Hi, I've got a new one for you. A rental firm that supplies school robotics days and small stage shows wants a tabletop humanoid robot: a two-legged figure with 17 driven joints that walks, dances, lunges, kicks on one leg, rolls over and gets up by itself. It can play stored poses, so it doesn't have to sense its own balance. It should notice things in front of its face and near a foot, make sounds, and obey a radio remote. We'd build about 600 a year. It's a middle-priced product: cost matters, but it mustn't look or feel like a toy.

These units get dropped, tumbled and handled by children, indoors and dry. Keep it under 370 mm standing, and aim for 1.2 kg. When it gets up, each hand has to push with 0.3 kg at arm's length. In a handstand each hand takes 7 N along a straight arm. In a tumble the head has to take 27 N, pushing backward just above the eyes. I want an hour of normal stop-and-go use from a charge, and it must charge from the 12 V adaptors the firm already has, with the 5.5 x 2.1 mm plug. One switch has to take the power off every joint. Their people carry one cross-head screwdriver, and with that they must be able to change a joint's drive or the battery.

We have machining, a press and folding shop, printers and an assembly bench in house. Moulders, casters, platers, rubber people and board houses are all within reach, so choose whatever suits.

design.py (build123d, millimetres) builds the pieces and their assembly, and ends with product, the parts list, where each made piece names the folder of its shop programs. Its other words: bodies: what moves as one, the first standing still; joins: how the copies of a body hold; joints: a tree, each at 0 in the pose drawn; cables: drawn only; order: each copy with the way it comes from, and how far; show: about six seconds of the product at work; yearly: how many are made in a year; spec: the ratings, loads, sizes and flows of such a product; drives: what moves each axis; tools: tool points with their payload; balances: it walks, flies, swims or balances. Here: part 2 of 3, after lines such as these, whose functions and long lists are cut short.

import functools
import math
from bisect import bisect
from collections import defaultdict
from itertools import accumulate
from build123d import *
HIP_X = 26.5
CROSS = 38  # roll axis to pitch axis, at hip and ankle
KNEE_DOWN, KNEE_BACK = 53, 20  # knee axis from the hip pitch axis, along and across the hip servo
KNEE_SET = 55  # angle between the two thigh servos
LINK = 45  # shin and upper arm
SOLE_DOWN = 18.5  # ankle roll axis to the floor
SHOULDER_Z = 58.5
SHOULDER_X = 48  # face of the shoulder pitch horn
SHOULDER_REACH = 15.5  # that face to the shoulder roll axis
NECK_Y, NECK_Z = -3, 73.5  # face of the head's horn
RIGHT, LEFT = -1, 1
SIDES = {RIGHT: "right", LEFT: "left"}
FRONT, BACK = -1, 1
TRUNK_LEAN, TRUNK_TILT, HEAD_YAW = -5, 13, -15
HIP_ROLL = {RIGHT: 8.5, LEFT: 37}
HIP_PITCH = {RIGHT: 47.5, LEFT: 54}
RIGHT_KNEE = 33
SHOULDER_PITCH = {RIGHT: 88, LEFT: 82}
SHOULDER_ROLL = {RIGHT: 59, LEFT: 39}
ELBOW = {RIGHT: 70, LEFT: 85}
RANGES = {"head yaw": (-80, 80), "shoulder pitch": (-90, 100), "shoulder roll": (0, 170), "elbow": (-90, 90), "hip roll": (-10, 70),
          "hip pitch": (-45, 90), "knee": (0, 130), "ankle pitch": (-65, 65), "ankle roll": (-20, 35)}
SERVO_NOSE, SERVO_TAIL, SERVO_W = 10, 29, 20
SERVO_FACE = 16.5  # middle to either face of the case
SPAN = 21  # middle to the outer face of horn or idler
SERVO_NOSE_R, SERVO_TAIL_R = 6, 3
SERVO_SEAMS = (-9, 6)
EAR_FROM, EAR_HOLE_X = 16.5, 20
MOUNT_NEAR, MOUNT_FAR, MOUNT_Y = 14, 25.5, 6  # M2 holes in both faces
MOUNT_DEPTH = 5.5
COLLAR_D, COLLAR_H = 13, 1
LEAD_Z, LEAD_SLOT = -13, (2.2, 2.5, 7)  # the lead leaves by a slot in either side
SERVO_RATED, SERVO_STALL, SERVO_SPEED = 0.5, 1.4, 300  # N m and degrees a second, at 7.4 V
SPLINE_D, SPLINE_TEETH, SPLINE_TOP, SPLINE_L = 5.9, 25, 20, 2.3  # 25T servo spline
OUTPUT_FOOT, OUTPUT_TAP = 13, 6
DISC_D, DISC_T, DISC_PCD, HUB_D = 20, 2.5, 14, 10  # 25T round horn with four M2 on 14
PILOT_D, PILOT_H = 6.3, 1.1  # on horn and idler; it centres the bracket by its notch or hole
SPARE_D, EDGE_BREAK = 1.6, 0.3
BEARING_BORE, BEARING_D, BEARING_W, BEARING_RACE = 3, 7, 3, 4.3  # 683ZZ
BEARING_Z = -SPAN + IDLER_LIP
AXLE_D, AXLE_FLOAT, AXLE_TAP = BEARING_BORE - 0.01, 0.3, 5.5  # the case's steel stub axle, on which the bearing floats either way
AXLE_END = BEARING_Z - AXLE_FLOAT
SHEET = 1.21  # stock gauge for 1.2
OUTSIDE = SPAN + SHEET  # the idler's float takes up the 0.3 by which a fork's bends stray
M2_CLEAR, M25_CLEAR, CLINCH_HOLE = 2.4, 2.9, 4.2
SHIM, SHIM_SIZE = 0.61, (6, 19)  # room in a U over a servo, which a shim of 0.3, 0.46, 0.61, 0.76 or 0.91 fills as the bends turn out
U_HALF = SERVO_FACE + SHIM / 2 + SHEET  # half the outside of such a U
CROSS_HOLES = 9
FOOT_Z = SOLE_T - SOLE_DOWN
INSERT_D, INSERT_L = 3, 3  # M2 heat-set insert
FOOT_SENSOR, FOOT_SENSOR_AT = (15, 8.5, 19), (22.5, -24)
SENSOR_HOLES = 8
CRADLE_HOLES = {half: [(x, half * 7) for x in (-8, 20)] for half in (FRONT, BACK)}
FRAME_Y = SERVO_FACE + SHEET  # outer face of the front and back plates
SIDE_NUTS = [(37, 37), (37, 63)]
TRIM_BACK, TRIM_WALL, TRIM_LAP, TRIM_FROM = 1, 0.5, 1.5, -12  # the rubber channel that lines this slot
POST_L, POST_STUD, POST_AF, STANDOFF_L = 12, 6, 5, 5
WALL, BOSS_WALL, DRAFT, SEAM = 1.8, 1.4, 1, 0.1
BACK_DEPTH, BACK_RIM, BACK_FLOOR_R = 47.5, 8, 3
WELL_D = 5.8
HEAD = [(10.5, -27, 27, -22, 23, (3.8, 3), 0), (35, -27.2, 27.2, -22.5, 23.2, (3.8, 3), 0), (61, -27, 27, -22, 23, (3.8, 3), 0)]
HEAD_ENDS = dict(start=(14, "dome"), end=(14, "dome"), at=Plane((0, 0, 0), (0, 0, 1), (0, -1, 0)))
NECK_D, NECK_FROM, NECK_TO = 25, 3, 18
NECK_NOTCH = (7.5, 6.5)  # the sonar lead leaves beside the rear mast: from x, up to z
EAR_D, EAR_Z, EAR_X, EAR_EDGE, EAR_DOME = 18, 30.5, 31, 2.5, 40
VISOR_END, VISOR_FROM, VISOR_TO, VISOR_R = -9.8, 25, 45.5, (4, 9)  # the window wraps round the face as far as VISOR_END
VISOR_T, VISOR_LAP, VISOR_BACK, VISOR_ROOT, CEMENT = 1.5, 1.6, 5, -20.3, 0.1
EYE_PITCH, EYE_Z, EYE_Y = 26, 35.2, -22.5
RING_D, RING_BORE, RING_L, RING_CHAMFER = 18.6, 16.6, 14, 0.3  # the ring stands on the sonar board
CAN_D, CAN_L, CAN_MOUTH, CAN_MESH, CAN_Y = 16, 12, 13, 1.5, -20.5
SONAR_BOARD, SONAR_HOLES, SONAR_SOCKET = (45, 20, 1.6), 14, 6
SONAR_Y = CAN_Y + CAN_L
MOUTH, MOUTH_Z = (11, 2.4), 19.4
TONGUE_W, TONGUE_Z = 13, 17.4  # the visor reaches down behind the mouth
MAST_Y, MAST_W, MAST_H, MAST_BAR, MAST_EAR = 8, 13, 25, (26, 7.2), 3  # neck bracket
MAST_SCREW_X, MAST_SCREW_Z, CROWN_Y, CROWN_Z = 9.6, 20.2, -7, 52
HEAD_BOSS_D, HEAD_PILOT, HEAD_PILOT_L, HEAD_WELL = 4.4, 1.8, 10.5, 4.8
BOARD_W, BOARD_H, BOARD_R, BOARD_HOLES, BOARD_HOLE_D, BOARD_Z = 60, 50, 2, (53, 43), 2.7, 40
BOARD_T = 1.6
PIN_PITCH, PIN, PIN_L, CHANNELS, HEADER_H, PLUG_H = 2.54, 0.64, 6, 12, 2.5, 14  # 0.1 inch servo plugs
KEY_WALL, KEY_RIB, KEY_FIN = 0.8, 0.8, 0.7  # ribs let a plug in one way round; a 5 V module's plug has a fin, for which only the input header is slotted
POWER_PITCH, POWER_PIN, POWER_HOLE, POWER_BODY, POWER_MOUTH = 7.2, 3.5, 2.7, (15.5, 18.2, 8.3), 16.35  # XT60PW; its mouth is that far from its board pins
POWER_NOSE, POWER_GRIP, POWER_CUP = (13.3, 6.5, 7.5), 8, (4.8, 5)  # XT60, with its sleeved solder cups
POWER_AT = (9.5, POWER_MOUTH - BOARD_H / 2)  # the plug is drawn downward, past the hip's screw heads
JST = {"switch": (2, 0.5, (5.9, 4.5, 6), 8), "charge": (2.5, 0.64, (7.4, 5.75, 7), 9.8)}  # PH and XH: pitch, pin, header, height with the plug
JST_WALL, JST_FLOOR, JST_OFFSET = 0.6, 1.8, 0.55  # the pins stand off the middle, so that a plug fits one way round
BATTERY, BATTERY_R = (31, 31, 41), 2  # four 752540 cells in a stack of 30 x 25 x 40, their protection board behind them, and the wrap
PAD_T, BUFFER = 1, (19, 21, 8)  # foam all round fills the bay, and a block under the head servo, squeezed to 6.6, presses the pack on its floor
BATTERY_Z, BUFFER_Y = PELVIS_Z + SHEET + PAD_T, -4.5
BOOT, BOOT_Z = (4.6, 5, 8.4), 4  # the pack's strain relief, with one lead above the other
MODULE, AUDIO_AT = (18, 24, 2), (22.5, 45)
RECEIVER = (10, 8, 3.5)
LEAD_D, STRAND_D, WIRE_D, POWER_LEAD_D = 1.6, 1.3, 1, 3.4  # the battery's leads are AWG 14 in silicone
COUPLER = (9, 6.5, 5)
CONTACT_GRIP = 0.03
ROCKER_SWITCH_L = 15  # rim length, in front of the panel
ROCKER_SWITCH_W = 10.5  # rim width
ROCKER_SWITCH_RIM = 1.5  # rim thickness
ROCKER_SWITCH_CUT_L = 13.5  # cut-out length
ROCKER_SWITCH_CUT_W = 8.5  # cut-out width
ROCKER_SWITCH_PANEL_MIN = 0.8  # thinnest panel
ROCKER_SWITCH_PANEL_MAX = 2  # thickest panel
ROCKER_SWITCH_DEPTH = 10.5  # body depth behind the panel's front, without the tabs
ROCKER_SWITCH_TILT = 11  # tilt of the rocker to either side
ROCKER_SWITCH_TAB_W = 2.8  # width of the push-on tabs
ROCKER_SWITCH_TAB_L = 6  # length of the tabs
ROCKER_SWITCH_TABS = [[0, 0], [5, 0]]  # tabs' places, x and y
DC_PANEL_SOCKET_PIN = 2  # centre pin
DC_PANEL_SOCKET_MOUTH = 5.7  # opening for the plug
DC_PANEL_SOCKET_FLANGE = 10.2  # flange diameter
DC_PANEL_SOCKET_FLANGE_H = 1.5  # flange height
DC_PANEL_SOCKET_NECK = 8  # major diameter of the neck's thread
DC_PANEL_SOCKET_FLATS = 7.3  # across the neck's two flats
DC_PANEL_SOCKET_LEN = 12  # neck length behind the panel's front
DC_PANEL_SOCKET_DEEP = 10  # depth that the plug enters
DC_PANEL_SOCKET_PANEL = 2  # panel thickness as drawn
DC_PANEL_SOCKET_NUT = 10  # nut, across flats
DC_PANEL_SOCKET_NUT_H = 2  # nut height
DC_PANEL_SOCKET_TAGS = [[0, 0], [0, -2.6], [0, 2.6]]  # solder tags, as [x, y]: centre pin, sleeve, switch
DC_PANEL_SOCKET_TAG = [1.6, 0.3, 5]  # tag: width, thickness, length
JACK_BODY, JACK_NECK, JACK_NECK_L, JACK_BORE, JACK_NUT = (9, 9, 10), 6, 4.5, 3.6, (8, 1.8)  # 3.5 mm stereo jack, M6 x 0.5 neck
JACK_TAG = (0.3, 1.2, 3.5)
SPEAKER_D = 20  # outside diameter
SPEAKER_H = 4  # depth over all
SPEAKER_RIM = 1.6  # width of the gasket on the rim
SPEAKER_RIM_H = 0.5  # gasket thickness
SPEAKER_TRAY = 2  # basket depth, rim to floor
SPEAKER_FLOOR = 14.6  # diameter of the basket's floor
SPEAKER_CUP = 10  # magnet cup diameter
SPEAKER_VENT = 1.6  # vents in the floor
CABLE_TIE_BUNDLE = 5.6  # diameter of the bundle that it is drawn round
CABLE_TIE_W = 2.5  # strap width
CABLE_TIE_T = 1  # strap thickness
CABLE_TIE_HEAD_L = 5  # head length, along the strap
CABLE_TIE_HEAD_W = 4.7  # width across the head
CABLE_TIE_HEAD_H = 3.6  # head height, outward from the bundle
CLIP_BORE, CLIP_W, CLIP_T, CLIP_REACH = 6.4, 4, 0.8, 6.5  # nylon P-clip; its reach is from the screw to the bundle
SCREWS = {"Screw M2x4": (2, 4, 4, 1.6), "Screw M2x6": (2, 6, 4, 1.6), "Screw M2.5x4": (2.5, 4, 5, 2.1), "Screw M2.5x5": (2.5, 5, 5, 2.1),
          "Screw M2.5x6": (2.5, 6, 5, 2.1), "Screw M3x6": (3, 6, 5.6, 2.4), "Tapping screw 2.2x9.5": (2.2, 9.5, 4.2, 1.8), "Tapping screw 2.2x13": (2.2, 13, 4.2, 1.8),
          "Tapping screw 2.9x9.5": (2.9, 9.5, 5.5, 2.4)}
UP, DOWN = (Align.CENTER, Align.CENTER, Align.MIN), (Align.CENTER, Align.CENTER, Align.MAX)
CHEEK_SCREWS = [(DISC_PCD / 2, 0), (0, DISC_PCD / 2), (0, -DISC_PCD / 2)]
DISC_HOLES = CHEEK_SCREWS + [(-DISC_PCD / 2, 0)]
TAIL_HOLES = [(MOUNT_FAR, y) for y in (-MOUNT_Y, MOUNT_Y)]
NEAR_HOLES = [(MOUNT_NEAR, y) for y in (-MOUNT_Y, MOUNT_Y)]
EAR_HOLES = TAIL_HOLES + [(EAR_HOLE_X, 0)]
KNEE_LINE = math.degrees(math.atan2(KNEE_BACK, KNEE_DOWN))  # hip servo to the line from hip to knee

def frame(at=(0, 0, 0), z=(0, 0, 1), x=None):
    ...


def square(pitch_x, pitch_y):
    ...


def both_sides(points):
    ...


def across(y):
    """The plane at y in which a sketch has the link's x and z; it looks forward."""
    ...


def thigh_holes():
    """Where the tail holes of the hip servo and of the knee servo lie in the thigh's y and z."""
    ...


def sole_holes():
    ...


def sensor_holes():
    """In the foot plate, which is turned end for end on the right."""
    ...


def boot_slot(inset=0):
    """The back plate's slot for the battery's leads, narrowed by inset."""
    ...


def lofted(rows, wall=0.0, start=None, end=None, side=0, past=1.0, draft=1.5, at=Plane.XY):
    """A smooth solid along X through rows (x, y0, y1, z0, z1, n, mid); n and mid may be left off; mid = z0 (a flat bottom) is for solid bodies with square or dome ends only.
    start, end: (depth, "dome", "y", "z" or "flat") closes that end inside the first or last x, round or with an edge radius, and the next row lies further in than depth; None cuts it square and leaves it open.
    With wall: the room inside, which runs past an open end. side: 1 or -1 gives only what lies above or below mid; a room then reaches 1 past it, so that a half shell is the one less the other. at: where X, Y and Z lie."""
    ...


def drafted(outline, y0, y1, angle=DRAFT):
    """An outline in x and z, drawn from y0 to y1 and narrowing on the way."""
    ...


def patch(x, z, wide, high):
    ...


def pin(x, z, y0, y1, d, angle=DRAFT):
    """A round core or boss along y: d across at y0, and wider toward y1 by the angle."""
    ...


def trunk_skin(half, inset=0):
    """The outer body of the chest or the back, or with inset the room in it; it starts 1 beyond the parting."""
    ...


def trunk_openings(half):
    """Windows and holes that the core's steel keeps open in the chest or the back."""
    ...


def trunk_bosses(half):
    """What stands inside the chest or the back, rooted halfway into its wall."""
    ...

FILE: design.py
def wells(places, face, out, d, clear):
    """Screw wells from the back: a floor one wall thick on the face at y, with its hole."""
    with BuildPart() as sunk:
        for x, z in places:
            add([pin(x, z, face + WALL, out, d), pin(x, z, face, face + WALL, clear)])
    return sunk.part


def back_wells():
    return wells(both_sides(SIDE_NUTS), FRAME_Y + POST_L, BACK_DEPTH + 1, WELL_D, M25_CLEAR)


def trunk_shell(half):
    with BuildPart() as shell:
        add(trunk_skin(half))
        add(trunk_skin(half, WALL), mode=Mode.SUBTRACT)
        add(trunk_openings(half), mode=Mode.SUBTRACT)
        add(trunk_bosses(half))
        split(bisect_by=Plane((0, NECK_Y + half * SEAM, 0), z_dir=(0, half, 0)))
    return shell.part


def make_chest_shell():
    return trunk_shell(FRONT)


def make_back_shell():
    with BuildPart() as shell:
        add(trunk_shell(BACK))
        add(back_wells(), mode=Mode.SUBTRACT)
    return shell.part


def head_fittings(inset):
    """The neck and both ears, or with inset the room in them."""
    with BuildPart() as ear:
        with Locations(frame((EAR_X - EAR_D / 2, 0, EAR_Z), (1, 0, 0))):
            Cylinder(EAR_D / 2 - inset, EAR_D, align=UP)
        with Locations((EAR_X - EAR_DOME, 0, EAR_Z)):
            Sphere(EAR_DOME - inset, rotation=(0, 0, 180), mode=Mode.INTERSECT)
        fillet(ear.edges().group_by(Axis.X)[-1], EAR_EDGE - inset)
    with BuildPart() as fittings:
        add([ear.part, ear.part.mirror(Plane.YZ)])
        with Locations((0, 0, NECK_FROM - inset)):
            Cylinder(NECK_D / 2 - inset, NECK_TO - NECK_FROM + 2 * inset, align=UP)
    return fittings.part


@functools.cache
def head_skin(half, inset=0):
    """The outer body of one half of the head, or with inset the room in it."""
    with BuildPart() as fittings:
        add(head_fittings(inset))
        split(bisect_by=Plane((0, -half * bool(inset), 0), z_dir=(0, half, 0)))
    with BuildPart() as skin:
        add(lofted(HEAD, inset, side=-half, **HEAD_ENDS))
        add(fittings.part)
    return skin.part


def visor_window():
    """A notch across the face, with draft on its upper and lower edge."""
    front, flare = EYE_Y - 5, (VISOR_END - EYE_Y) * math.tan(math.radians(DRAFT))
    with BuildPart() as window:
        with BuildSketch(Plane.YZ) as notch:
            Polygon((front, VISOR_FROM - flare), (VISOR_END, VISOR_FROM), (VISOR_END, VISOR_TO), (front, VISOR_TO + flare), align=None)
            for z, r in zip((VISOR_FROM, VISOR_TO), VISOR_R):
                fillet(notch.vertices().sort_by_distance((VISOR_END, z, 0))[0], r)
        extrude(amount=EAR_X, both=True)
    return window.part


@functools.cache
def head_openings(half):
    """The visor's window and the mouth, or the lead's notch in the neck."""
    with BuildPart() as openings:
        if half == FRONT:
            with BuildSketch() as mouth, Locations((0, MOUTH_Z)):
                Ellipse(MOUTH[0] / 2, MOUTH[1] / 2)
            add(visor_window())
            extrude(across(-MAST_Y) * mouth.sketch, -EYE_Y, dir=(0, -1, 0))
        else:
            inner, high = NECK_NOTCH
            add(drafted(patch(NECK_D / 2, NECK_FROM, NECK_D - 2 * inner, 2 * (high - NECK_FROM)), -1, NECK_D))
    return openings.part


@functools.cache
def head_bosses(half):
    """Each half is screwed to its mast of the neck bracket, and one screw under the crown draws the halves together."""
    with BuildPart() as bosses:
        if half == FRONT:
            for x, z, top in [*[(s * MAST_SCREW_X, MAST_SCREW_Z, -MAST_Y) for s in SIDES], (0, CROWN_Z, CROWN_Y)]:
                add(pin(x, z, top, EYE_Y - 5, HEAD_BOSS_D))
                add(pin(x, z, -MAST_Y - HEAD_PILOT_L, top, HEAD_PILOT - 0.1, DRAFT / 2), mode=Mode.SUBTRACT)
        else:
            for z, face, well in ((MAST_SCREW_Z, MAST_Y, WELL_D), (CROWN_Z, CROWN_Y, HEAD_WELL)):
                add(pin(0, z, face, 5 - EYE_Y, well + 2 * BOSS_WALL, DRAFT / 2))
        add(lofted(HEAD, WALL / 2, **HEAD_ENDS), mode=Mode.INTERSECT)
    return bosses.part


def head_wells():
    return [wells([(0, MAST_SCREW_Z)], MAST_Y, 5 - EYE_Y, WELL_D, M25_CLEAR), wells([(0, CROWN_Z)], CROWN_Y, 5 - EYE_Y, HEAD_WELL, M2_CLEAR)]


def head_shell(half):
    with BuildPart() as shell:
        add(head_skin(half))
        add(head_skin(half, WALL), mode=Mode.SUBTRACT)
        add(head_openings(half), mode=Mode.SUBTRACT)
        add(head_bosses(half))
    return shell.part


def make_head_front():
    return head_shell(FRONT)


def make_head_back():
    with BuildPart() as shell:
        add(head_shell(BACK))
        add(head_wells(), mode=Mode.SUBTRACT)
    return shell.part


@functools.cache
def visor_blank():
    """The visor's outer body; it lies a bead of cement behind the face."""
    with BuildSketch() as outline:
        half = [(TONGUE_W / 2, TONGUE_Z), (TONGUE_W / 2, VISOR_FROM - VISOR_LAP), (EAR_X, VISOR_FROM - VISOR_LAP), (EAR_X, VISOR_TO + VISOR_LAP)]
        Polygon(*half, *[(-x, z) for x, z in half[::-1]], align=None)
    with BuildPart() as blank:
        add(lofted(HEAD, WALL + CEMENT, side=1, **HEAD_ENDS))
        add(drafted(outline.sketch, -VISOR_BACK, EYE_Y - 5), mode=Mode.INTERSECT)
    return blank.part


@functools.cache
def visor_room():
    return lofted(HEAD, WALL + CEMENT + VISOR_T, side=1, **HEAD_ENDS)


def visor_eyes():
    return [pin(s * EYE_PITCH / 2, EYE_Z, EYE_Y - 1, -VISOR_BACK - 1, RING_D + CEMENT, DRAFT / 2) for s in SIDES]


def visor_bosses():
    with BuildPart() as bosses:
        for s in SIDES:
            add(pin(0, EYE_Z + s * SONAR_HOLES / 2, SONAR_Y, VISOR_ROOT, HEAD_BOSS_D))
            add(pin(0, EYE_Z + s * SONAR_HOLES / 2, SONAR_Y - HEAD_PILOT_L, SONAR_Y, HEAD_PILOT - 0.1, DRAFT / 2), mode=Mode.SUBTRACT)
    return bosses.part


def make_visor():
    with BuildPart() as visor:
        add(visor_blank())
        add(visor_room(), mode=Mode.SUBTRACT)
        add(visor_eyes(), mode=Mode.SUBTRACT)
        add(visor_bosses())
    return visor.part


def make_controller():
    with BuildPart() as board:
        Box(BOARD_W, BOARD_H, BOARD_T, align=UP)
        fillet(board.edges().filter_by(Axis.Z), BOARD_R)
        with Locations(*[(x, y, BOARD_T) for x, y in square(*BOARD_HOLES)]):
            Hole(BOARD_HOLE_D / 2)
        with Locations((*POWER_AT, BOARD_T)), GridLocations(POWER_PITCH, 0, 2, 1):
            Hole(POWER_HOLE / 2)
    return board.part


# ---------------------------------------------------------------- bought parts


def case_holes(eared):
    """A servo's M2 holes: x, y and the face's distance from the middle."""
    return [(x, y, SPAN) for x, y in EAR_HOLES] if eared else [(x, y, SERVO_FACE) for x, y in NEAR_HOLES + TAIL_HOLES]


def servo_case(eared=False, axle=True):
    with BuildSketch() as outline:
        with Locations((-SERVO_NOSE, 0)):
            Rectangle(SERVO_NOSE + SERVO_TAIL, SERVO_W, align=(Align.MIN, Align.CENTER))
        fillet(outline.vertices().group_by(Axis.X)[0], SERVO_NOSE_R)
        fillet(outline.vertices().group_by(Axis.X)[-1], SERVO_TAIL_R / (1 + eared))
    with BuildPart() as case:
        extrude(outline.sketch, SPAN if eared else SERVO_FACE, both=True)
        chamfer(case.edges().group_by(Axis.Z)[0] + case.edges().group_by(Axis.Z)[-1], 0.5)
        for s in SIDES if eared else ():
            with Locations((EAR_FROM, 0, s * (SPAN + SERVO_FACE) / 2)):
                Box(EAR_FROM + SERVO_NOSE, SERVO_W, SPAN - SERVO_FACE, align=(Align.MAX, Align.CENTER, Align.CENTER), mode=Mode.SUBTRACT)
        for z in SERVO_SEAMS:  # joints between top, middle and bottom of the case
            with BuildSketch(Plane.XY.offset(z)):
                add(outline.sketch)
                offset(outline.sketch, -0.25, mode=Mode.SUBTRACT)
            extrude(amount=0.3, mode=Mode.SUBTRACT)
        with Locations(*[(0, s * SERVO_W / 2, LEAD_Z) for s in SIDES]):
            Box(LEAD_SLOT[0], 2 * LEAD_SLOT[1], LEAD_SLOT[2], mode=Mode.SUBTRACT)
        if not axle:
            with Locations((-SERVO_NOSE, 0, LEAD_Z)):
                Box(2 * LEAD_SLOT[1], LEAD_SLOT[0], LEAD_SLOT[2], mode=Mode.SUBTRACT)
        with Locations((0, 0, SERVO_FACE)):
            Cylinder(COLLAR_D / 2, COLLAR_H, align=UP)
        with Locations((0, 0, OUTPUT_FOOT)):
            Cylinder(SPLINE_D / 2 + 0.03, SPAN, align=UP, mode=Mode.SUBTRACT)
        if axle:
            with Locations((0, 0, BEARING_Z + BEARING_W + AXLE_FLOAT)):
                Cylinder(BEARING_RACE / 2, COLLAR_H, align=UP)
            with Locations((0, 0, AXLE_END)):
                Cylinder(AXLE_D / 2, AXLE_TAP, align=UP)
                chamfer(case.edges().filter_by(GeomType.CIRCLE).sort_by_distance((0, 0, AXLE_END))[0], EDGE_BREAK / 2)
                Cylinder(1, AXLE_TAP, align=UP, mode=Mode.SUBTRACT)  # M2
        with Locations(*[(x, y, s * (face - MOUNT_DEPTH / 2)) for x, y, face in case_holes(eared) for s in SIDES]):
            Cylinder(1, MOUNT_DEPTH, mode=Mode.SUBTRACT)  # M2
    return case.part


def make_servo_case():
    return servo_case()


def make_eared_servo_case():
    return servo_case(eared=True)


def make_trunk_servo_case():
    return servo_case(axle=False)


def spline(play=0):
    with BuildSketch() as teeth:
        Polygon(*[Vector(SPLINE_D / 2 + play - 0.25 * (k % 2), 0).rotate(Axis.Z, 180 * k / SPLINE_TEETH) for k in range(2 * SPLINE_TEETH)], align=None)
    return teeth.sketch


@functools.cache
def make_servo_output():
    with BuildPart() as output:
        with Locations((0, 0, OUTPUT_FOOT)):
            Cylinder(SPLINE_D / 2, SPLINE_TOP - SPLINE_L - OUTPUT_FOOT, align=UP)
        extrude(Plane.XY.offset(SPLINE_TOP) * spline(), SPLINE_L, dir=(0, 0, -1))
        with Locations((0, 0, SPLINE_TOP)):
            Hole(1.5, OUTPUT_TAP)  # M3
    return output.part


def make_horn():
    with BuildPart() as horn:
        with Locations((0, 0, SPAN)):
            Cylinder(DISC_D / 2, DISC_T, align=DOWN)
            chamfer(horn.edges().filter_by(GeomType.CIRCLE), EDGE_BREAK)
            Cylinder(HUB_D / 2, SPAN - SERVO_FACE - COLLAR_H - 0.3, align=DOWN)
            Cylinder(PILOT_D / 2, PILOT_H, align=UP)
            chamfer(horn.edges().group_by(Axis.Z)[-1], EDGE_BREAK)
            Hole(1.6)
            with PolarLocations(DISC_PCD / 2, 4):
                Hole(1)  # M2
            with PolarLocations(DISC_PCD / 2, 4, 45):
                Hole(SPARE_D / 2)
        extrude(Plane.XY.offset(SPLINE_TOP) * spline(0.02), SPLINE_L, dir=(0, 0, -1), mode=Mode.SUBTRACT)
    return horn.part


def sleeve(bore, outside, long):
    with BuildPart() as ring:
        Cylinder(outside / 2, long, align=UP)
        Cylinder(bore / 2, long, align=UP, mode=Mode.SUBTRACT)
    return ring.part


def make_bearing_inner_ring():
    return sleeve(BEARING_BORE, BEARING_RACE, BEARING_W)


def make_bearing_outer_ring():
    with BuildPart() as ring:
        add(sleeve(BEARING_D - 1.1, BEARING_D, BEARING_W))
        with Locations((0, 0, 0.3)):
            add(sleeve(BEARING_RACE + 0.1, BEARING_D - 1, BEARING_W - 0.6))  # balls and shields
    return ring.part


def make_screw(name):
    """Pan head with a cross recess: ISO 7045, or a tapping screw with its point."""
    d, long, head, high = SCREWS[name]
    tip, point = (0.2 * d, 0.8 * d) if "Tapping" in name else (0.76 * d, 0.12 * d)
    with BuildPart() as screw:
        with BuildSketch(Plane.XZ):
            with BuildLine():
                Polyline((0.3 * head, high), (0, high), (0, -long), (tip / 2, -long), (d / 2, point - long), (d / 2, 0), (head / 2, 0), (head / 2, 0.45 * high))
                RadiusArc((head / 2, 0.45 * high), (0.3 * head, high), -0.8 * high)
            make_face()
        revolve(axis=Axis.Z)
        with Locations((0, 0, high)):
            for turn in (0, 90):
                Box(0.52 * head, 0.13 * head, 1.2 * high, rotation=(0, 0, turn), mode=Mode.SUBTRACT)
    return screw.part


def make_clinch_nut():
    with BuildPart() as nut:
        Cylinder(3.15, 1.5, align=UP)
        Cylinder(CLINCH_HOLE / 2, 0.9, align=DOWN)
        Cylinder(1.25, 4, mode=Mode.SUBTRACT)
    return nut.part


def make_standoff():
    return sleeve(2.5, CLINCH_HOLE, STANDOFF_L)


def make_insert():
    with BuildPart() as insert:
        Cylinder(INSERT_D / 2, INSERT_L, align=DOWN)
        Hole(1)  # M2
    return insert.part


def make_post():
    with BuildPart() as post:
        with BuildSketch():
            RegularPolygon(POST_AF / 2, 6, major_radius=False)
        extrude(amount=POST_L)
        Cylinder(1.25, POST_STUD, align=DOWN)
        with Locations((0, 0, POST_L)):
            Hole(1.25, POST_AF)
    return post.part


def block(size, r=0):
    with BuildPart() as brick:
        Box(*size, align=UP)
        if r:
            fillet(brick.edges().filter_by(Axis.Z), r)
    return brick.part


def make_battery():
    with BuildPart() as pack:
        add(block(BATTERY, BATTERY_R))
        with Locations((0, (BATTERY[1] + BOOT[1]) / 2, BOOT_Z - BATTERY_Z)):
            Box(*BOOT)
    return pack.part


def make_battery_pad():
    """Foam tape on all six faces of the pack, whose origin it shares; its joints are not drawn"""
    with BuildPart() as pad:
        with Locations((0, 0, -PAD_T)):
            add(block([size + 2 * PAD_T for size in BATTERY], BATTERY_R + PAD_T))
        chamfer(pad.edges().group_by(Axis.Z)[0] + pad.edges().group_by(Axis.Z)[-1], PAD_T / 2)
        add(make_battery(), mode=Mode.SUBTRACT)
    return pad.part


def make_battery_buffer():
    return block(BUFFER)


def make_slot_trim():
    """In the back plate's coordinates."""
    with BuildPart() as trim:
        extrude(Plane.XY.offset(-TRIM_WALL) * boot_slot(-TRIM_LAP), SHEET + 2 * TRIM_WALL)
        extrude(boot_slot(-2 * TRIM_LAP), SHEET, mode=Mode.SUBTRACT)
        extrude(boot_slot(), SHEET)
        extrude(boot_slot(TRIM_BACK), 2 * SHEET, both=True, mode=Mode.SUBTRACT)
        split(bisect_by=across(TRIM_FROM), keep=Keep.BOTTOM)
    return trim.part


def make_module():
    """A small ready-made board with its shielded chip, beyond which a radio has its antenna; z = 0 is the back of its foam tape."""
    with BuildPart() as module:
        Box(*MODULE, align=UP)
        with Locations((0, -2, MODULE[2])):
            Box(MODULE[0] - 6, MODULE[1] - 10, 2.4, align=UP)
    return module.part


def make_receiver():
    with BuildPart() as receiver:
        Box(*RECEIVER[:2], RECEIVER[2] / 2, align=UP)
        Cylinder(2, RECEIVER[2], align=UP)
    return receiver.part


def make_foot_sensor():
    with BuildPart() as sensor:
        add(block(FOOT_SENSOR, 1))
        with Locations(across(-FOOT_SENSOR[1] / 2)), Locations((3.5, FOOT_SENSOR[2] - 5)):
            Hole(1.5, 2)  # lens
        with Locations((0, 0, FOOT_SENSOR[2])):
            Box(COUPLER[0] - 1, COUPLER[2] - 1, 3, align=DOWN, mode=Mode.SUBTRACT)  # socket
        with GridLocations(SENSOR_HOLES, 0, 2, 1):
            Cylinder(1, MOUNT_DEPTH, align=UP, mode=Mode.SUBTRACT)  # M2
    return sensor.part


def make_sensor_plug():
    with BuildPart() as plug:
        Box(COUPLER[0] - 1, COUPLER[2] - 1 + CONTACT_GRIP, 3, align=DOWN)
        Box(COUPLER[0], COUPLER[2], 3.5, align=UP)
        with Locations((0, 0, 3.5)), GridLocations(PIN_PITCH, 0, 3, 1):
            Hole(LEAD_D / 2, 2)
    return plug.part


def make_coupler():
    """A mated plug and socket in a lead, which runs along x; both halves are drawn as one piece"""
    with BuildPart() as coupler:
        Box(*COUPLER)
        with Locations((1, 0, COUPLER[2] / 2)):
            Box(4, 2, 0.8, align=UP)  # latch
        with BuildSketch(Plane.YZ):
            SlotOverall(2 * WIRE_D + 0.2, LEAD_D + 0.1)
        extrude(amount=COUPLER[0], both=True, mode=Mode.SUBTRACT)
    return coupler.part


def make_sonar_board():
    """The ranging module's board; z = 0 is its front, +z its back."""
    with BuildPart() as board:
        Box(*SONAR_BOARD, align=UP)
        with Locations((0, 0, SONAR_BOARD[2])):
            with GridLocations(EYE_PITCH, 0, 2, 1):
                Box(9, 4, 1.5, align=UP)  # driver and amplifier
            Box(8, 4.5, SONAR_SOCKET, align=UP)
            with GridLocations(0, SONAR_HOLES, 1, 2):
                Hole(M2_CLEAR / 2, SONAR_BOARD[2])
    return board.part


def make_transducer():
    with BuildPart() as can:
        Cylinder(CAN_D / 2, CAN_L, align=UP)
        fillet(can.edges().group_by(Axis.Z)[-1], 0.6)
        with Locations((0, 0, CAN_L)):
            Hole(CAN_MOUTH / 2, CAN_MESH)
    return can.part


def make_transducer_mesh():
    with BuildPart() as mesh:
        Cylinder(CAN_MOUTH / 2, CAN_MESH / 2, align=UP)
        with Locations((0, 0, CAN_MESH / 2)):
            Cone(CAN_MOUTH / 4, 1, CAN_MESH / 3, align=UP)
    return mesh.part


def make_servo_header():
    """Three rows of pins between two walls."""
    long, wide = CHANNELS * PIN_PITCH, 3 * PIN_PITCH
    with BuildPart() as strip:
        Box(long, wide + 2 * KEY_WALL, HEADER_H + PIN_L, align=UP)
        with BuildSketch(Plane.XY.offset(HEADER_H)):
            with GridLocations(PIN_PITCH, 0, CHANNELS, 1):
                add(plug_section(PIN_PITCH, wide, KEY_RIB))
        extrude(amount=PIN_L, mode=Mode.SUBTRACT)
        with Locations((0, 0, HEADER_H)), GridLocations(PIN_PITCH, PIN_PITCH, CHANNELS, 3):
            Box(PIN, PIN, PIN_L, align=UP)
    return strip.part


def make_input_header():
    with BuildPart() as strip:
        add(make_servo_header())
        with Locations(plug_fin_at(HEADER_H)), GridLocations(PIN_PITCH, 0, CHANNELS, 1):
            Box(KEY_FIN + 0.2, 2 * KEY_WALL, PIN_L, align=UP, mode=Mode.SUBTRACT)
    return strip.part


def plug_section(thick, wide, corner):
    """Two corners of one broad side are cut off."""
    with BuildSketch() as outline:
        Rectangle(thick, wide)
        chamfer(outline.vertices().group_by(Axis.X)[0], corner)
    return outline.sketch


def plug_fin_at(z):
    return KEY_RIB / 2, (3 * PIN_PITCH + KEY_WALL) / 2, z


def make_servo_plug():
    with BuildPart() as plug:
        extrude(plug_section(PIN_PITCH - 0.14, 3 * PIN_PITCH - 0.1, KEY_RIB + 0.1), PLUG_H)
        with GridLocations(0, PIN_PITCH, 1, 3):
            Box(PIN - CONTACT_GRIP, PIN, PIN_L + 0.5, align=UP, mode=Mode.SUBTRACT)
    return plug.part


def make_input_plug():
    with BuildPart() as plug:
        add(make_servo_plug())
        with Locations(plug_fin_at(0)):
            Box(KEY_FIN, KEY_WALL + 0.2, PLUG_H - PIN_L, align=UP)
    return plug.part


def power_nose(play):
    """Section of an XT60, whose minus end is chamfered."""
    with BuildSketch() as outline:
        Rectangle(POWER_NOSE[0] + play, POWER_NOSE[1] + play)
        chamfer(outline.vertices().group_by(Axis.X)[-1], 1.8)
    return outline.sketch


def make_power_header():
    """z = 0 is its mouth, and the plug goes in along z."""
    wide, long, high = POWER_BODY
    with BuildPart() as socket:
        Box(wide, high, long, align=UP)
        extrude(power_nose(0.2), POWER_NOSE[2], mode=Mode.SUBTRACT)
        with Locations((0, 0, 1)), GridLocations(POWER_PITCH, 0, 2, 1):
            Cylinder(POWER_PIN / 2, POWER_NOSE[2], align=UP)
    return socket.part


def make_power_plug():
    with BuildPart() as plug:
        Box(POWER_BODY[0], POWER_BODY[2] - 0.2, POWER_GRIP, align=DOWN)
        extrude(power_nose(0), POWER_NOSE[2] - 0.2)
        with GridLocations(POWER_PITCH, 0, 2, 1):
            Cylinder((POWER_PIN - CONTACT_GRIP) / 2, POWER_NOSE[2], align=UP, mode=Mode.SUBTRACT)
            Cylinder(POWER_CUP[0] / 2, POWER_GRIP + POWER_CUP[1], align=DOWN)
    return plug.part


def make_jst_header(name):
    pitch, side, (long, wide, high), _ = JST[name]
    with BuildPart() as shroud:
        with Locations((0, -JST_OFFSET)):
            Box(long, wide, high, align=UP)
        with Locations((0, -JST_OFFSET, JST_FLOOR)):
            Box(long - 2 * JST_WALL, wide - 2 * JST_WALL, high, align=UP, mode=Mode.SUBTRACT)
        with GridLocations(pitch, 0, 2, 1):
            Box(side, side, high - JST_WALL, align=UP)
    return shroud.part


def make_jst_plug(name):
    """z = 0 stands on the header's floor."""
    pitch, side, (long, wide, high), mated = JST[name]
    with BuildPart() as plug:
        with Locations((0, -JST_OFFSET)):
            Box(long - 2 * JST_WALL - 0.1, wide - 2 * JST_WALL - 0.1, mated - JST_FLOOR, align=UP)
        with GridLocations(pitch, 0, 2, 1):
            Box(side - CONTACT_GRIP, side, high - JST_FLOOR, align=UP, mode=Mode.SUBTRACT)
    return plug.part


def make_rocker_switch_housing():
    with BuildPart() as housing:
        with Locations((0, 0, ROCKER_SWITCH_RIM / 2)):
            Box(ROCKER_SWITCH_L, ROCKER_SWITCH_W, ROCKER_SWITCH_RIM)
        fillet(housing.edges().filter_by(Axis.Z), 1)
        chamfer(housing.faces().sort_by(Axis.Z)[-1].edges(), 0.5)
        with Locations((0, 0, -ROCKER_SWITCH_DEPTH / 2)):
            Box(ROCKER_SWITCH_CUT_L - 0.3, ROCKER_SWITCH_CUT_W - 0.3, ROCKER_SWITCH_DEPTH)
        with BuildSketch(Plane.XZ):  # snap wedges at both ends; their slopes take every panel thickness
            end = ROCKER_SWITCH_CUT_L / 2 - 0.2
            Polygon((end, -ROCKER_SWITCH_PANEL_MIN), (end + 0.75, -ROCKER_SWITCH_PANEL_MAX - 0.4), (end, -ROCKER_SWITCH_DEPTH * 0.65), align=None)
            mirror(about=Plane.YZ)
        extrude(amount=ROCKER_SWITCH_CUT_W * 0.22, both=True)
        with Locations((0, 0, -2.5 - ROCKER_SWITCH_L / 10)):  # well for the rocker
            Box(ROCKER_SWITCH_CUT_L - 2.3, ROCKER_SWITCH_CUT_W - 1.7, ROCKER_SWITCH_L, align=(Align.CENTER, Align.CENTER, Align.MIN), mode=Mode.SUBTRACT)
        with Locations(Location((0, 0, ROCKER_SWITCH_RIM / 2), (90, 0, 0))):
            Cylinder(0.65, ROCKER_SWITCH_CUT_W - 0.8, mode=Mode.SUBTRACT)  # the rocker's pivots snap in here
        with Locations(*[(x, y, -ROCKER_SWITCH_DEPTH - ROCKER_SWITCH_TAB_L / 2) for x, y in ROCKER_SWITCH_TABS]):
            Box(0.8, ROCKER_SWITCH_TAB_W, ROCKER_SWITCH_TAB_L)
        with Locations(*[Location((x, y, -ROCKER_SWITCH_DEPTH - ROCKER_SWITCH_TAB_L * 0.6), (0, 90, 0)) for x, y in ROCKER_SWITCH_TABS]):
            Cylinder(ROCKER_SWITCH_TAB_W / 7, 2, mode=Mode.SUBTRACT)
    return housing.part


def make_rocker_switch_rocker():
    r, slope = ROCKER_SWITCH_CUT_L / 2 - 1.3, math.tan(math.radians(ROCKER_SWITCH_TILT))
    top = ROCKER_SWITCH_RIM / 2 + 0.3  # height of the V's bottom above the pivot
    with BuildPart() as level:
        with BuildSketch(Plane.XZ):
            Circle(r)
            Polygon((0, top), (r, top + r * slope), (r, -2), (-r, -2), (-r, top + r * slope), align=None, mode=Mode.INTERSECT)
        extrude(amount=ROCKER_SWITCH_CUT_W / 2 - 1, both=True)
        with Locations(Location((0, 0, 0), (90, 0, 0))):
            Cylinder(0.6, ROCKER_SWITCH_CUT_W - 0.9)
        with BuildSketch(Plane(Location((0.55 * r, 0, top + 0.55 * r * slope), (0, -ROCKER_SWITCH_TILT, 0)))):
            Rectangle(r * 0.4, 0.6)  # I: on
        extrude(amount=-0.2, mode=Mode.SUBTRACT)
        with BuildSketch(Plane(Location((-0.55 * r, 0, top + 0.55 * r * slope), (0, ROCKER_SWITCH_TILT, 0)))):
            Circle(r * 0.2)  # O: off
            Circle(r * 0.2 - 0.5, mode=Mode.SUBTRACT)
        extrude(amount=-0.2, mode=Mode.SUBTRACT)
    with BuildPart() as rocker:
        with Locations(Location((0, 0, ROCKER_SWITCH_RIM / 2), (0, ROCKER_SWITCH_TILT, 0))):
            add(level.part)
    return rocker.part


def make_dc_panel_socket_body():
    with BuildPart() as body:
        Cylinder(DC_PANEL_SOCKET_NECK / 2, DC_PANEL_SOCKET_LEN, align=(Align.CENTER, Align.CENTER, Align.MAX))
        Box(DC_PANEL_SOCKET_NECK, DC_PANEL_SOCKET_FLATS, 2 * DC_PANEL_SOCKET_LEN, mode=Mode.INTERSECT)  # two flats keep it from turning
        Cylinder(DC_PANEL_SOCKET_FLANGE / 2, DC_PANEL_SOCKET_FLANGE_H, align=(Align.CENTER, Align.CENTER, Align.MIN))
        chamfer(body.edges().group_by(Axis.Z)[-1], 0.5)
        with Locations((0, 0, DC_PANEL_SOCKET_FLANGE_H)):
            Cylinder(DC_PANEL_SOCKET_MOUTH / 2, DC_PANEL_SOCKET_DEEP, align=(Align.CENTER, Align.CENTER, Align.MAX), mode=Mode.SUBTRACT)
    return body.part

def make_dc_panel_socket_metal():
    wide, thick, long = DC_PANEL_SOCKET_TAG
    with BuildPart() as metal:
        with Locations((0, 0, DC_PANEL_SOCKET_FLANGE_H - DC_PANEL_SOCKET_DEEP)):
            Cylinder(DC_PANEL_SOCKET_PIN / 2, DC_PANEL_SOCKET_DEEP - 1, align=(Align.CENTER, Align.CENTER, Align.MIN))
        fillet(metal.edges().group_by(Axis.Z)[-1], 0.3 * DC_PANEL_SOCKET_PIN)
        for x, y in DC_PANEL_SOCKET_TAGS:
            with Locations((x, y, -DC_PANEL_SOCKET_LEN - long / 2)):
                Box(wide, thick, long)
            with Locations(Location((x, y, -DC_PANEL_SOCKET_LEN - 0.65 * long), (90, 0, 0))):
                Cylinder(0.28 * wide, 2, mode=Mode.SUBTRACT)  # wire eye
    return metal.part


def make_dc_panel_socket_nut():
    with BuildPart() as nut:
        with BuildSketch(Plane.XY.offset(-DC_PANEL_SOCKET_PANEL)):
            RegularPolygon(DC_PANEL_SOCKET_NUT / 2, 6, major_radius=False, rotation=30)
            Circle(DC_PANEL_SOCKET_NECK / 2 + 0.02, mode=Mode.SUBTRACT)
        extrude(amount=-DC_PANEL_SOCKET_NUT_H)
    return nut.part


def make_serial_socket():
    """z = 0 is the panel's back."""
    with BuildPart() as socket:
        Box(*JACK_BODY, align=DOWN)
        Cylinder(JACK_NECK / 2, JACK_NECK_L, align=UP)
        with Locations((0, 0, JACK_NECK_L)):
            Hole(JACK_BORE / 2, JACK_NECK_L + JACK_BODY[2] - 0.5)
        with Locations((0, 0, -JACK_BODY[2])), GridLocations(PIN_PITCH, 0, 3, 1):
            Box(*JACK_TAG, align=DOWN)
    return socket.part


def make_serial_socket_nut():
    with BuildPart() as nut:
        with BuildSketch():
            RegularPolygon(JACK_NUT[0] / 2, 6, major_radius=False)
            Circle(JACK_NECK / 2, mode=Mode.SUBTRACT)
        extrude(amount=JACK_NUT[1])
    return nut.part


def make_speaker_basket():
    a, b, g = SPEAKER_D / 2 - SPEAKER_RIM - 0.8, SPEAKER_FLOOR / 2, -SPEAKER_RIM_H
    with BuildPart() as basket:
        with BuildSketch(Plane.XZ):  # 0.5 mm sheet, pressed to a tray with a flat rim
            with BuildLine():
                Polyline((0, -SPEAKER_TRAY), (b, -SPEAKER_TRAY), (a, g), (SPEAKER_D / 2, g), (SPEAKER_D / 2, g - 0.5), (a + 0.5, g - 0.5), (b + 0.4, -SPEAKER_TRAY - 0.5), (0, -SPEAKER_TRAY - 0.5), close=True)
            make_face()
        revolve(axis=Axis.Z)
        with PolarLocations((SPEAKER_CUP + SPEAKER_FLOOR) / 4, 6):
            Cylinder(SPEAKER_VENT / 2, 100, mode=Mode.SUBTRACT)
        with Locations((0, 0, -SPEAKER_H)):
            Cylinder(SPEAKER_CUP / 2, SPEAKER_H - SPEAKER_TRAY, align=(Align.CENTER, Align.CENTER, Align.MIN))  # the magnet in its cup
        fillet(basket.edges().group_by(Axis.Z)[0], 0.5)
    return basket.part


def make_speaker_cone():
    a, g, c = SPEAKER_D / 2 - SPEAKER_RIM, -SPEAKER_RIM_H, SPEAKER_CUP * 0.36
    roll, low = 0.07 * SPEAKER_D, -SPEAKER_TRAY + 0.6
    with BuildPart() as cone:
        with BuildSketch(Plane.XZ):  # rim, roll, cone and dome: one curve drawn twice, 0.25 mm apart
            with BuildLine():
                for up in (0, 0.25):
                    Line((a - 0.02, g + up), (a - 0.8, g + up))
                    ThreePointArc((a - 0.8, g + up), (a - 0.8 - roll / 2, g + up + 0.1 * roll), (a - 0.8 - roll, g + up))
                    Line((a - 0.8 - roll, g + up), (c, low + up))
                    ThreePointArc((c, low + up), (c / 2, low + up + 0.19 * c), (0, low + up + 0.25 * c))
                Line((a - 0.02, g), (a - 0.02, g + 0.25))
                Line((0, low + 0.25 * c), (0, low + 0.25 * c + 0.25))
            make_face()
        revolve(axis=Axis.Z)
    return cone.part


def make_speaker_gasket():
    with BuildPart() as gasket:
        Cylinder(SPEAKER_D / 2, SPEAKER_RIM_H, align=(Align.CENTER, Align.CENTER, Align.MAX))
        Cylinder(SPEAKER_D / 2 - SPEAKER_RIM, SPEAKER_RIM_H, align=(Align.CENTER, Align.CENTER, Align.MAX), mode=Mode.SUBTRACT)
    return gasket.part


def make_speaker_terminals():
    wide = (SPEAKER_FLOOR - SPEAKER_CUP) / 2 - 0.6
    with BuildPart() as terminals:
        with Locations((0, -(SPEAKER_FLOOR + SPEAKER_CUP) / 4, -SPEAKER_TRAY - 0.5)):
            Box(SPEAKER_CUP * 0.38, wide, 0.6, align=(Align.CENTER, Align.CENTER, Align.MAX))
        with Locations((-SPEAKER_CUP * 0.1, -(SPEAKER_FLOOR + SPEAKER_CUP) / 4, -SPEAKER_TRAY - 1.1), (SPEAKER_CUP * 0.1, -(SPEAKER_FLOOR + SPEAKER_CUP) / 4, -SPEAKER_TRAY - 1.1)):
            Cylinder(min(wide, SPEAKER_CUP * 0.2) * 0.4, 0.2, align=(Align.CENTER, Align.CENTER, Align.MAX))  # solder
    return terminals.part


def make_cable_tie_tie(bundle=CABLE_TIE_BUNDLE):
    r = bundle / 2
    with BuildPart() as tie:
        with Locations((-r - CABLE_TIE_T / 2, 0, -r - CABLE_TIE_HEAD_H / 2)):
            Box(CABLE_TIE_HEAD_L, CABLE_TIE_HEAD_W, CABLE_TIE_HEAD_H)
            fillet(tie.edges().filter_by(Axis.Z), CABLE_TIE_HEAD_L / 5)
            fillet(tie.faces().sort_by(Axis.Z)[0].edges(), CABLE_TIE_T / 3)
            Box(CABLE_TIE_T * 2, CABLE_TIE_W + 0.6, CABLE_TIE_HEAD_H, mode=Mode.SUBTRACT)  # the slot for the tail
            Box(CABLE_TIE_T, CABLE_TIE_W, CABLE_TIE_HEAD_H)  # the tail, cut flush
        with BuildSketch(Plane.XZ):  # the strap leaves the head sideways and comes back down into it
            Circle(r + CABLE_TIE_T)
            with Locations((-(r + CABLE_TIE_T) / 2, -(r + CABLE_TIE_T) / 2)):
                Rectangle(r + CABLE_TIE_T, r + CABLE_TIE_T)
            Circle(r, mode=Mode.SUBTRACT)
            with Locations((-r / 2, -r / 2)):
                Rectangle(r, r, mode=Mode.SUBTRACT)
        extrude(amount=CABLE_TIE_W / 2, both=True)
    return tie.part


def make_cable_clip():
    """z = 0 lies on the work, the screw is on z, and the bundle runs along x."""
    r = CLIP_BORE / 2 + CLIP_T
    with BuildPart() as clip:
        with BuildSketch():
            Circle(CLIP_W / 2)
            Rectangle(CLIP_W, CLIP_REACH, align=(Align.CENTER, Align.MIN))
            Circle(1.1, mode=Mode.SUBTRACT)
        extrude(amount=2 * CLIP_T)
        with Locations(frame((0, CLIP_REACH, r), (1, 0, 0))):
            Cylinder(r, CLIP_W)
            Cylinder(CLIP_BORE / 2, CLIP_W, mode=Mode.SUBTRACT)
    return clip.part

# ---------------------------------------------------------------- skeleton in its pose


def point(place, *at):
    return (place * Pos(*at)).position


def way(place, *along):
    return point(place, *along) - place.position


def leg_links(trunk, s, roll, pitch, knee):
    """Hip, thigh, shin, ankle and foot with the sole level, and the five joint angles."""
    hip = trunk * Pos(s * HIP_X, 0, 0) * Rot(0, -s * roll, 0)
    thigh = hip * Pos(0, 0, -CROSS) * Rot(-pitch, 0, 0)
    shin = thigh * Pos(0, KNEE_BACK, -KNEE_DOWN) * Rot(KNEE_LINE + knee, 0, 0)
    up = way(shin.inverse(), 0, 0, 1)
    ankle_pitch = math.degrees(math.atan2(up.Y, up.Z))
    ankle_roll = s * math.degrees(math.asin(up.X))
    ankle = shin * Pos(0, 0, -LINK) * Rot(-ankle_pitch, 0, 0)
    foot = ankle * Pos(0, 0, -CROSS) * Rot(0, s * ankle_roll, 0)
    return [hip, thigh, shin, ankle, foot], [roll, pitch, knee, ankle_pitch, ankle_roll]


def planted_knee(trunk, s, roll, pitch):
    """The knee angle at which that leg's sole lies on the floor."""
    low, high = 30, 120
    for _ in range(30):
        knee = (low + high) / 2
        low, high = (knee, high) if leg_links(trunk, s, roll, pitch, knee)[0][-1].position.Z < SOLE_DOWN else (low, knee)
    return knee


LEG_LINKS, LEG_JOINTS = ("hip", "thigh", "shin", "ankle", "foot"), ("hip roll", "hip pitch", "knee", "ankle pitch", "ankle roll")
leaning = Rot(TRUNK_LEAN, 0, 0) * Rot(0, TRUNK_TILT, 0)
trunk = Pos(0, 0, SOLE_DOWN - leg_links(leaning, RIGHT, HIP_ROLL[RIGHT], HIP_PITCH[RIGHT], RIGHT_KNEE)[0][-1].position.Z) * leaning
links = {"trunk": trunk, "head": trunk * Pos(0, NECK_Y, NECK_Z) * Rot(0, 0, HEAD_YAW)}
pose = {"head yaw": HEAD_YAW}
for s, side in SIDES.items():
    knee = RIGHT_KNEE if s == RIGHT else planted_knee(trunk, s, HIP_ROLL[s], HIP_PITCH[s])
    places, angles = leg_links(trunk, s, HIP_ROLL[s], HIP_PITCH[s], knee)
    links |= {f"{side} {name}": place for name, place in zip(LEG_LINKS, places)}
    pose |= {f"{side} {name}": angle for name, angle in zip(LEG_JOINTS, angles)}
    links[f"{side} shoulder"] = trunk * Pos(s * SHOULDER_X, 0, SHOULDER_Z) * Rot(-SHOULDER_PITCH[s], 0, 0)
    links[f"{side} upper arm"] = links[f"{side} shoulder"] * Pos(s * SHOULDER_REACH, 0, 0) * Rot(0, -s * SHOULDER_ROLL[s], 0)
    links[f"{side} forearm"] = links[f"{side} upper arm"] * Pos(0, 0, -LINK) * Rot(0, s * ELBOW[s], 0)
    pose |= {f"{side} shoulder pitch": SHOULDER_PITCH[s], f"{side} shoulder roll": SHOULDER_ROLL[s], f"{side} elbow": ELBOW[s]}

# ---------------------------------------------------------------- where each copy sits, what it moves with and when it goes on

copies, bodies = defaultdict(list), {name: [] for name in [*links, "rocker"]}
joints, drives, joins, groups, clip_steps = [], [], [], [], []
cases, horns = {}, {}  # of each joint: the body and the place of its servo's case, and of its horn
posts = {}  # by their x and z in the trunk
FLIP = Rot(180, 0, 0)


def fit(piece, body, place):
    copies[piece].append(place)
    bodies[body].append(name := f"{piece}-{len(copies[piece])}")
    return name


def put(names, source=None, travel=12):
    step = {"put": [names] if isinstance(names, str) else list(names)}
    return step if source is None else step | {"from": source, "travel": travel}


def group(name, *steps):
    groups.append({"group": name, "steps": list(steps)})
    return f"@{name}"


def screws(piece, body, face, holes):
    """The step that drives screws into a face, whose z points out of the work."""
    return put([fit(piece, body, face * Pos(x, y)) for x, y in holes], way(face, 0, 0, 1), SCREWS[piece][1] + 4)


def screws_both_sides(body, place, height, holes, piece="Screw M2x6"):
    """M2 screws into both ends of a servo, through the sheet that lies at +-height along its axis."""
    return [screws(piece, body, place * Pos(0, 0, s * height) * Rot(90 - 90 * s, 0, 0), [(x, s * y) for x, y in holes]) for s in SIDES]


def clinch(sheet, body, face, holes, piece="Clinch nut"):
    """The step that presses nuts or inserts into a face, or standoffs through it."""
    nuts = [fit(piece, body, face * Pos(x, y)) for x, y in holes]
    joins.extend([nut, sheet, "press"] for nut in nuts)  # nuts and standoffs clinch the sheet, and the soles' inserts are melted in
    return put(nuts, way(face, 0, 0, -1 if piece == "Standoff" else 1), 7)


def servo(joint, kind, case_body, case, horn_body, horn_x, parent, axis):
    """A joint with its servo. Gives the steps that put the servo, and those that fit its horn and idler."""
    out = way(case, 0, 0, 1)
    horn = frame(case.position, out, way(links[horn_body], *horn_x))
    cases[joint], horns[joint] = (case_body, case), (horn_body, horn)
    pair = [fit(f"{kind} case", case_body, case), fit(f"{kind} output", horn_body, horn)]
    low, high = RANGES[joint.removeprefix("right ").removeprefix("left ")]
    child = horn_body if parent == case_body else case_body
    joints.append({"name": joint, "type": "hinge", "on": parent, "moves": child, "at": case.position, "axis": way(links[child], *axis), "range": [low - pose[joint], high - pose[joint]]})
    drives.append({"joint": joint, "by": pair, "rated": SERVO_RATED, "peak": SERVO_STALL, "speed": SERVO_SPEED, "brake": False})
    steps = [put(pair), put(fit("Horn", horn_body, horn), out, 6), screws("Screw M3x6", horn_body, horn * Pos(0, 0, SPAN + PILOT_H), [(0, 0)])]
    if kind != "Trunk servo":
        idler, seat = fit("Idler", horn_body, horn * Pos(0, 0, -SPAN)), Pos(0, 0, BEARING_Z)
        rings = [fit("Bearing inner ring", case_body, case * seat), fit("Bearing outer ring", horn_body, horn * seat)]
        joins.append([rings[1], idler, "press"])
        steps += [put(group(f"{joint} idler", put(idler), put(rings, out, 6)), -out, 6), screws("Screw M2x4", case_body, case * Pos(0, 0, AXLE_END) * FLIP, [(0, 0)])]
    return steps


def straddled(joint, *rest):
    """A servo with horn and idler, built aside."""
    return group(f"{joint} servo", *servo(joint, *rest))


def slide_on(joint, part, holds_horn=True, clip=False):
    """Steps that slide a joint's cheeks and its servo together, and screw the cheeks to horn and idler; one screw may hold a cable clip too, and waits for the leads."""
    body, horn = horns[joint]
    steps = [put(part, way(horn, 1 if holds_horn else -1, 0, 0), 25), *screws_both_sides(body, horn, OUTSIDE, CHEEK_SCREWS[clip:], "Screw M2x4")]
    if clip:
        at, out = point(horn, *CHEEK_SCREWS[0], -OUTSIDE), way(horn, 0, 0, -1)
        seat = frame(at, out, way(links[body], 0, 1, 0).cross(out))
        steps.append(screws("Screw M2x4", body, horn * Pos(0, 0, OUTSIDE), CHEEK_SCREWS[:1]))
        clip_steps.extend([put(fit("Cable clip", body, seat), out), screws("Screw M2x6", body, seat * Pos(0, 0, 2 * CLIP_T), [(0, 0)])])  # spread round the bundle, then screwed shut
    return steps


def shim(joint, face):
    """The step that slides a shim onto the tail of a joint's servo, on its face at +z or -z."""
    body, case = cases[joint]
    return put(fit("Shim", body, case * Pos(MOUNT_FAR, 0, face * (SERVO_FACE + SHIM / 2))), way(case, -1, 0, 0), 10)


def cross(body, roll_joint, pitch_joint):
    """A roll and a pitch bracket, screwed back to back."""
    roll, pitch = horns[roll_joint][1], horns[pitch_joint][1]
    inside, holes = frame((CROSS / 2 - SHEET, 0, 0), (-1, 0, 0), (0, 0, 1)), square(CROSS_HOLES, CROSS_HOLES)
    bracket = fit("Roll bracket", body, roll)
    return group(f"{body} cross", put(bracket), clinch(bracket, body, roll * inside, holes),
                 put(fit("Pitch bracket", body, pitch), way(roll, 1, 0, 0)), screws("Screw M2.5x5", body, pitch * inside, holes))


def plated(body, unit, own_joint, next_joint):
    """An eared servo with the two plates that reach to the next joint's horn."""
    case, horn = cases[own_joint][1], horns[next_joint][1]
    plates = [put(fit("Link plate", body, horn * Rot(90 - 90 * s, 0, 0) * Pos(0, 0, SPAN)), way(horn, 0, 0, s)) for s in SIDES]
    return group(body, put(unit), *plates, *screws_both_sides(body, case, OUTSIDE, EAR_HOLES))


def build_foot(s, body, unit):
    foot, case = links[body] * Rot(0, 0, 90 - 90 * s), cases[f"{SIDES[s]} ankle roll"][1]
    up, plate, halves, from_below = (0, 0, 1), fit("Foot plate", body, foot), [], {}
    for half, piece in ((FRONT, "Foot cradle"), (BACK, "Cradle jaw")):
        angle = fit(piece, body, foot)
        halves.append(put(group(f"{body} {piece.lower()}", put(angle), clinch(angle, body, foot * Pos(0, 0, FOOT_Z + 2 * SHEET), CRADLE_HOLES[half])), up, 20))
        from_below[half] = screws("Screw M2.5x4", body, foot * Pos(0, 0, FOOT_Z) * FLIP, [(x, -y) for x, y in CRADLE_HOLES[half]])
    low = [(x, MOUNT_Y * -s) for x in (MOUNT_NEAR, MOUNT_FAR)]
    sole = fit("Sole", body, foot * Pos(0, 0, -SOLE_DOWN))
    rim = group(f"{body} sole", put(sole), clinch(sole, body, foot * Pos(0, 0, FOOT_Z), sole_holes(), "Insert"))
    steps = [put(plate), *halves, from_below[FRONT], put(rim, (0, 0, -1)), screws("Screw M2x4", body, foot * Pos(0, 0, FOOT_Z + SHEET), sole_holes()),
             put(unit, up, 25), *screws_both_sides(body, case, FRAME_Y, low), from_below[BACK]]
    if s == RIGHT:
        stand = links[body] * Pos(s * FOOT_SENSOR_AT[0], FOOT_SENSOR_AT[1], FOOT_Z + SHEET)
        sensor, plug = fit("Foot sensor", body, stand), fit("Sensor plug", body, stand * Pos(0, 0, FOOT_SENSOR[2]))
        joins.append([plug, sensor, "press"])  # held by its spring contacts and latch
        steps += [put(sensor, up, 25), screws("Screw M2x6", body, foot * Pos(0, 0, FOOT_Z) * FLIP, [(x, -y) for x, y in sensor_holes()]), put(plug, up)]
    return group(body, *steps)


def build_leg(s):
    """Gives the hip roll servo and the leg that goes onto it. The horns look inward and forward."""
    hip, thigh, shin, ankle, foot = (f"{SIDES[s]} {name}" for name in LEG_LINKS)
    hip_roll, hip_pitch, knee, ankle_pitch, ankle_roll = (f"{SIDES[s]} {name}" for name in LEG_JOINTS)
    inward, ahead, up, down = (-s, 0, 0), (0, -1, 0), (0, 0, 1), (0, 0, -1)
    knee_tail = Vector(up).rotate(Axis.X, KNEE_SET)
    units = [straddled(hip_roll, "Servo", "trunk", trunk * frame((s * HIP_X, 0, 0), ahead, up), hip, down, "trunk", (0, -s, 0)),
             straddled(hip_pitch, "Servo", thigh, links[thigh] * frame(z=inward, x=down), hip, up, hip, (-1, 0, 0)),
             straddled(knee, "Servo", thigh, links[thigh] * frame((0, KNEE_BACK, -KNEE_DOWN), inward, knee_tail), shin, down, thigh, (1, 0, 0)),
             straddled(ankle_pitch, "Eared servo", shin, links[shin] * frame((0, 0, -LINK), inward, up), ankle, down, shin, (-1, 0, 0)),
             straddled(ankle_roll, "Servo", foot, links[foot] * frame(z=ahead, x=(s, 0, 0)), ankle, up, ankle, (0, s, 0))]
    bracket, (hip_tail_holes, knee_tail_holes) = links[thigh] * Pos(SHIM / 2, 0, 0), thigh_holes()
    upper = group(thigh, put(fit("Thigh bracket", thigh, bracket)), put(units[1], way(links[thigh], *up), 20), put(units[2], way(links[thigh], *-knee_tail), 25),
                  shim(hip_pitch, -s), shim(knee, -s), *screws_both_sides(thigh, bracket * frame(z=(1, 0, 0), x=(0, 1, 0)), U_HALF, hip_tail_holes + knee_tail_holes))
    return units[0], group(f"{SIDES[s]} leg", put(upper), *slide_on(hip_pitch, cross(hip, hip_roll, hip_pitch), clip=True),
                           *slide_on(knee, plated(shin, units[3], ankle_pitch, knee), clip=True),
                           *slide_on(ankle_pitch, cross(ankle, ankle_roll, ankle_pitch)), *slide_on(ankle_roll, build_foot(s, foot, units[4]), False))


def build_arm(s):
    """Gives the shoulder pitch servo on its plate, and the steps that hang the arm on it."""
    shoulder, upper, fore = (f"{SIDES[s]} {name}" for name in ("shoulder", "upper arm", "forearm"))
    pitch, roll, elbow = (f"{SIDES[s]} {name}" for name in ("shoulder pitch", "shoulder roll", "elbow"))
    ahead, down, outward = (0, -1, 0), (0, 0, -1), way(trunk, s, 0, 0)
    case = trunk * frame((s * (SHOULDER_X - SPAN), 0, SHOULDER_Z), (s, 0, 0), down)
    first, *horn_steps = servo(pitch, "Trunk servo", "trunk", case, shoulder, (0, 1, 1), "trunk", (-1, 0, 0))
    wall = trunk * Rot(0, 0, 90 - 90 * s)
    plate = fit("Shoulder plate", "trunk", wall)
    nuts = [clinch(plate, "trunk", wall * frame((0, f * (SERVO_FACE - SHEET), 0), (0, -f, 0), (1, 0, 0)), [(x, f * z) for x, z in SIDE_NUTS]) for f in (FRONT, BACK)]
    mount = group(f"{shoulder} mount", put(plate), *nuts, put(first["put"], -outward, 20), screws("Screw M2x6", "trunk", case * Pos(0, 0, FRAME_Y), NEAR_HOLES + TAIL_HOLES), *horn_steps)
    roll_unit = straddled(roll, "Eared servo", upper, links[upper] * frame(z=ahead, x=down), shoulder, (-s, 0, 0), shoulder, (0, -s, 0))
    elbow_unit = straddled(elbow, "Servo", fore, links[fore] * frame(z=ahead, x=down), upper, (0, 0, 1), upper, (0, s, 0))
    hand = links[fore] * frame(z=(0, -s, 0), x=down) * Pos(0, 0, SHIM / 2)
    forearm = group(fore, put(elbow_unit), put(fit("Hand", fore, hand), way(hand, 1, 0, 0), 20), shim(elbow, s), *screws_both_sides(fore, hand, U_HALF, TAIL_HOLES))
    arm = group(f"{SIDES[s]} arm", put(plated(upper, roll_unit, roll, elbow)), *slide_on(elbow, forearm, False))
    return mount, [put(fit("Shoulder bracket", shoulder, horns[roll][1]), outward),
                   screws("Screw M2x4", shoulder, horns[pitch][1] * Pos(0, 0, OUTSIDE), DISC_HOLES), *slide_on(roll, arm, False)]


def on_back(y, link="trunk"):
    """A face at y that looks backward; its x is the robot's right, its y up."""
    return links[link] * frame((0, y, 0), (0, 1, 0), (-1, 0, 0))


def on_front(y, link="trunk"):
    return links[link] * frame((0, y, 0), (0, -1, 0), (1, 0, 0))
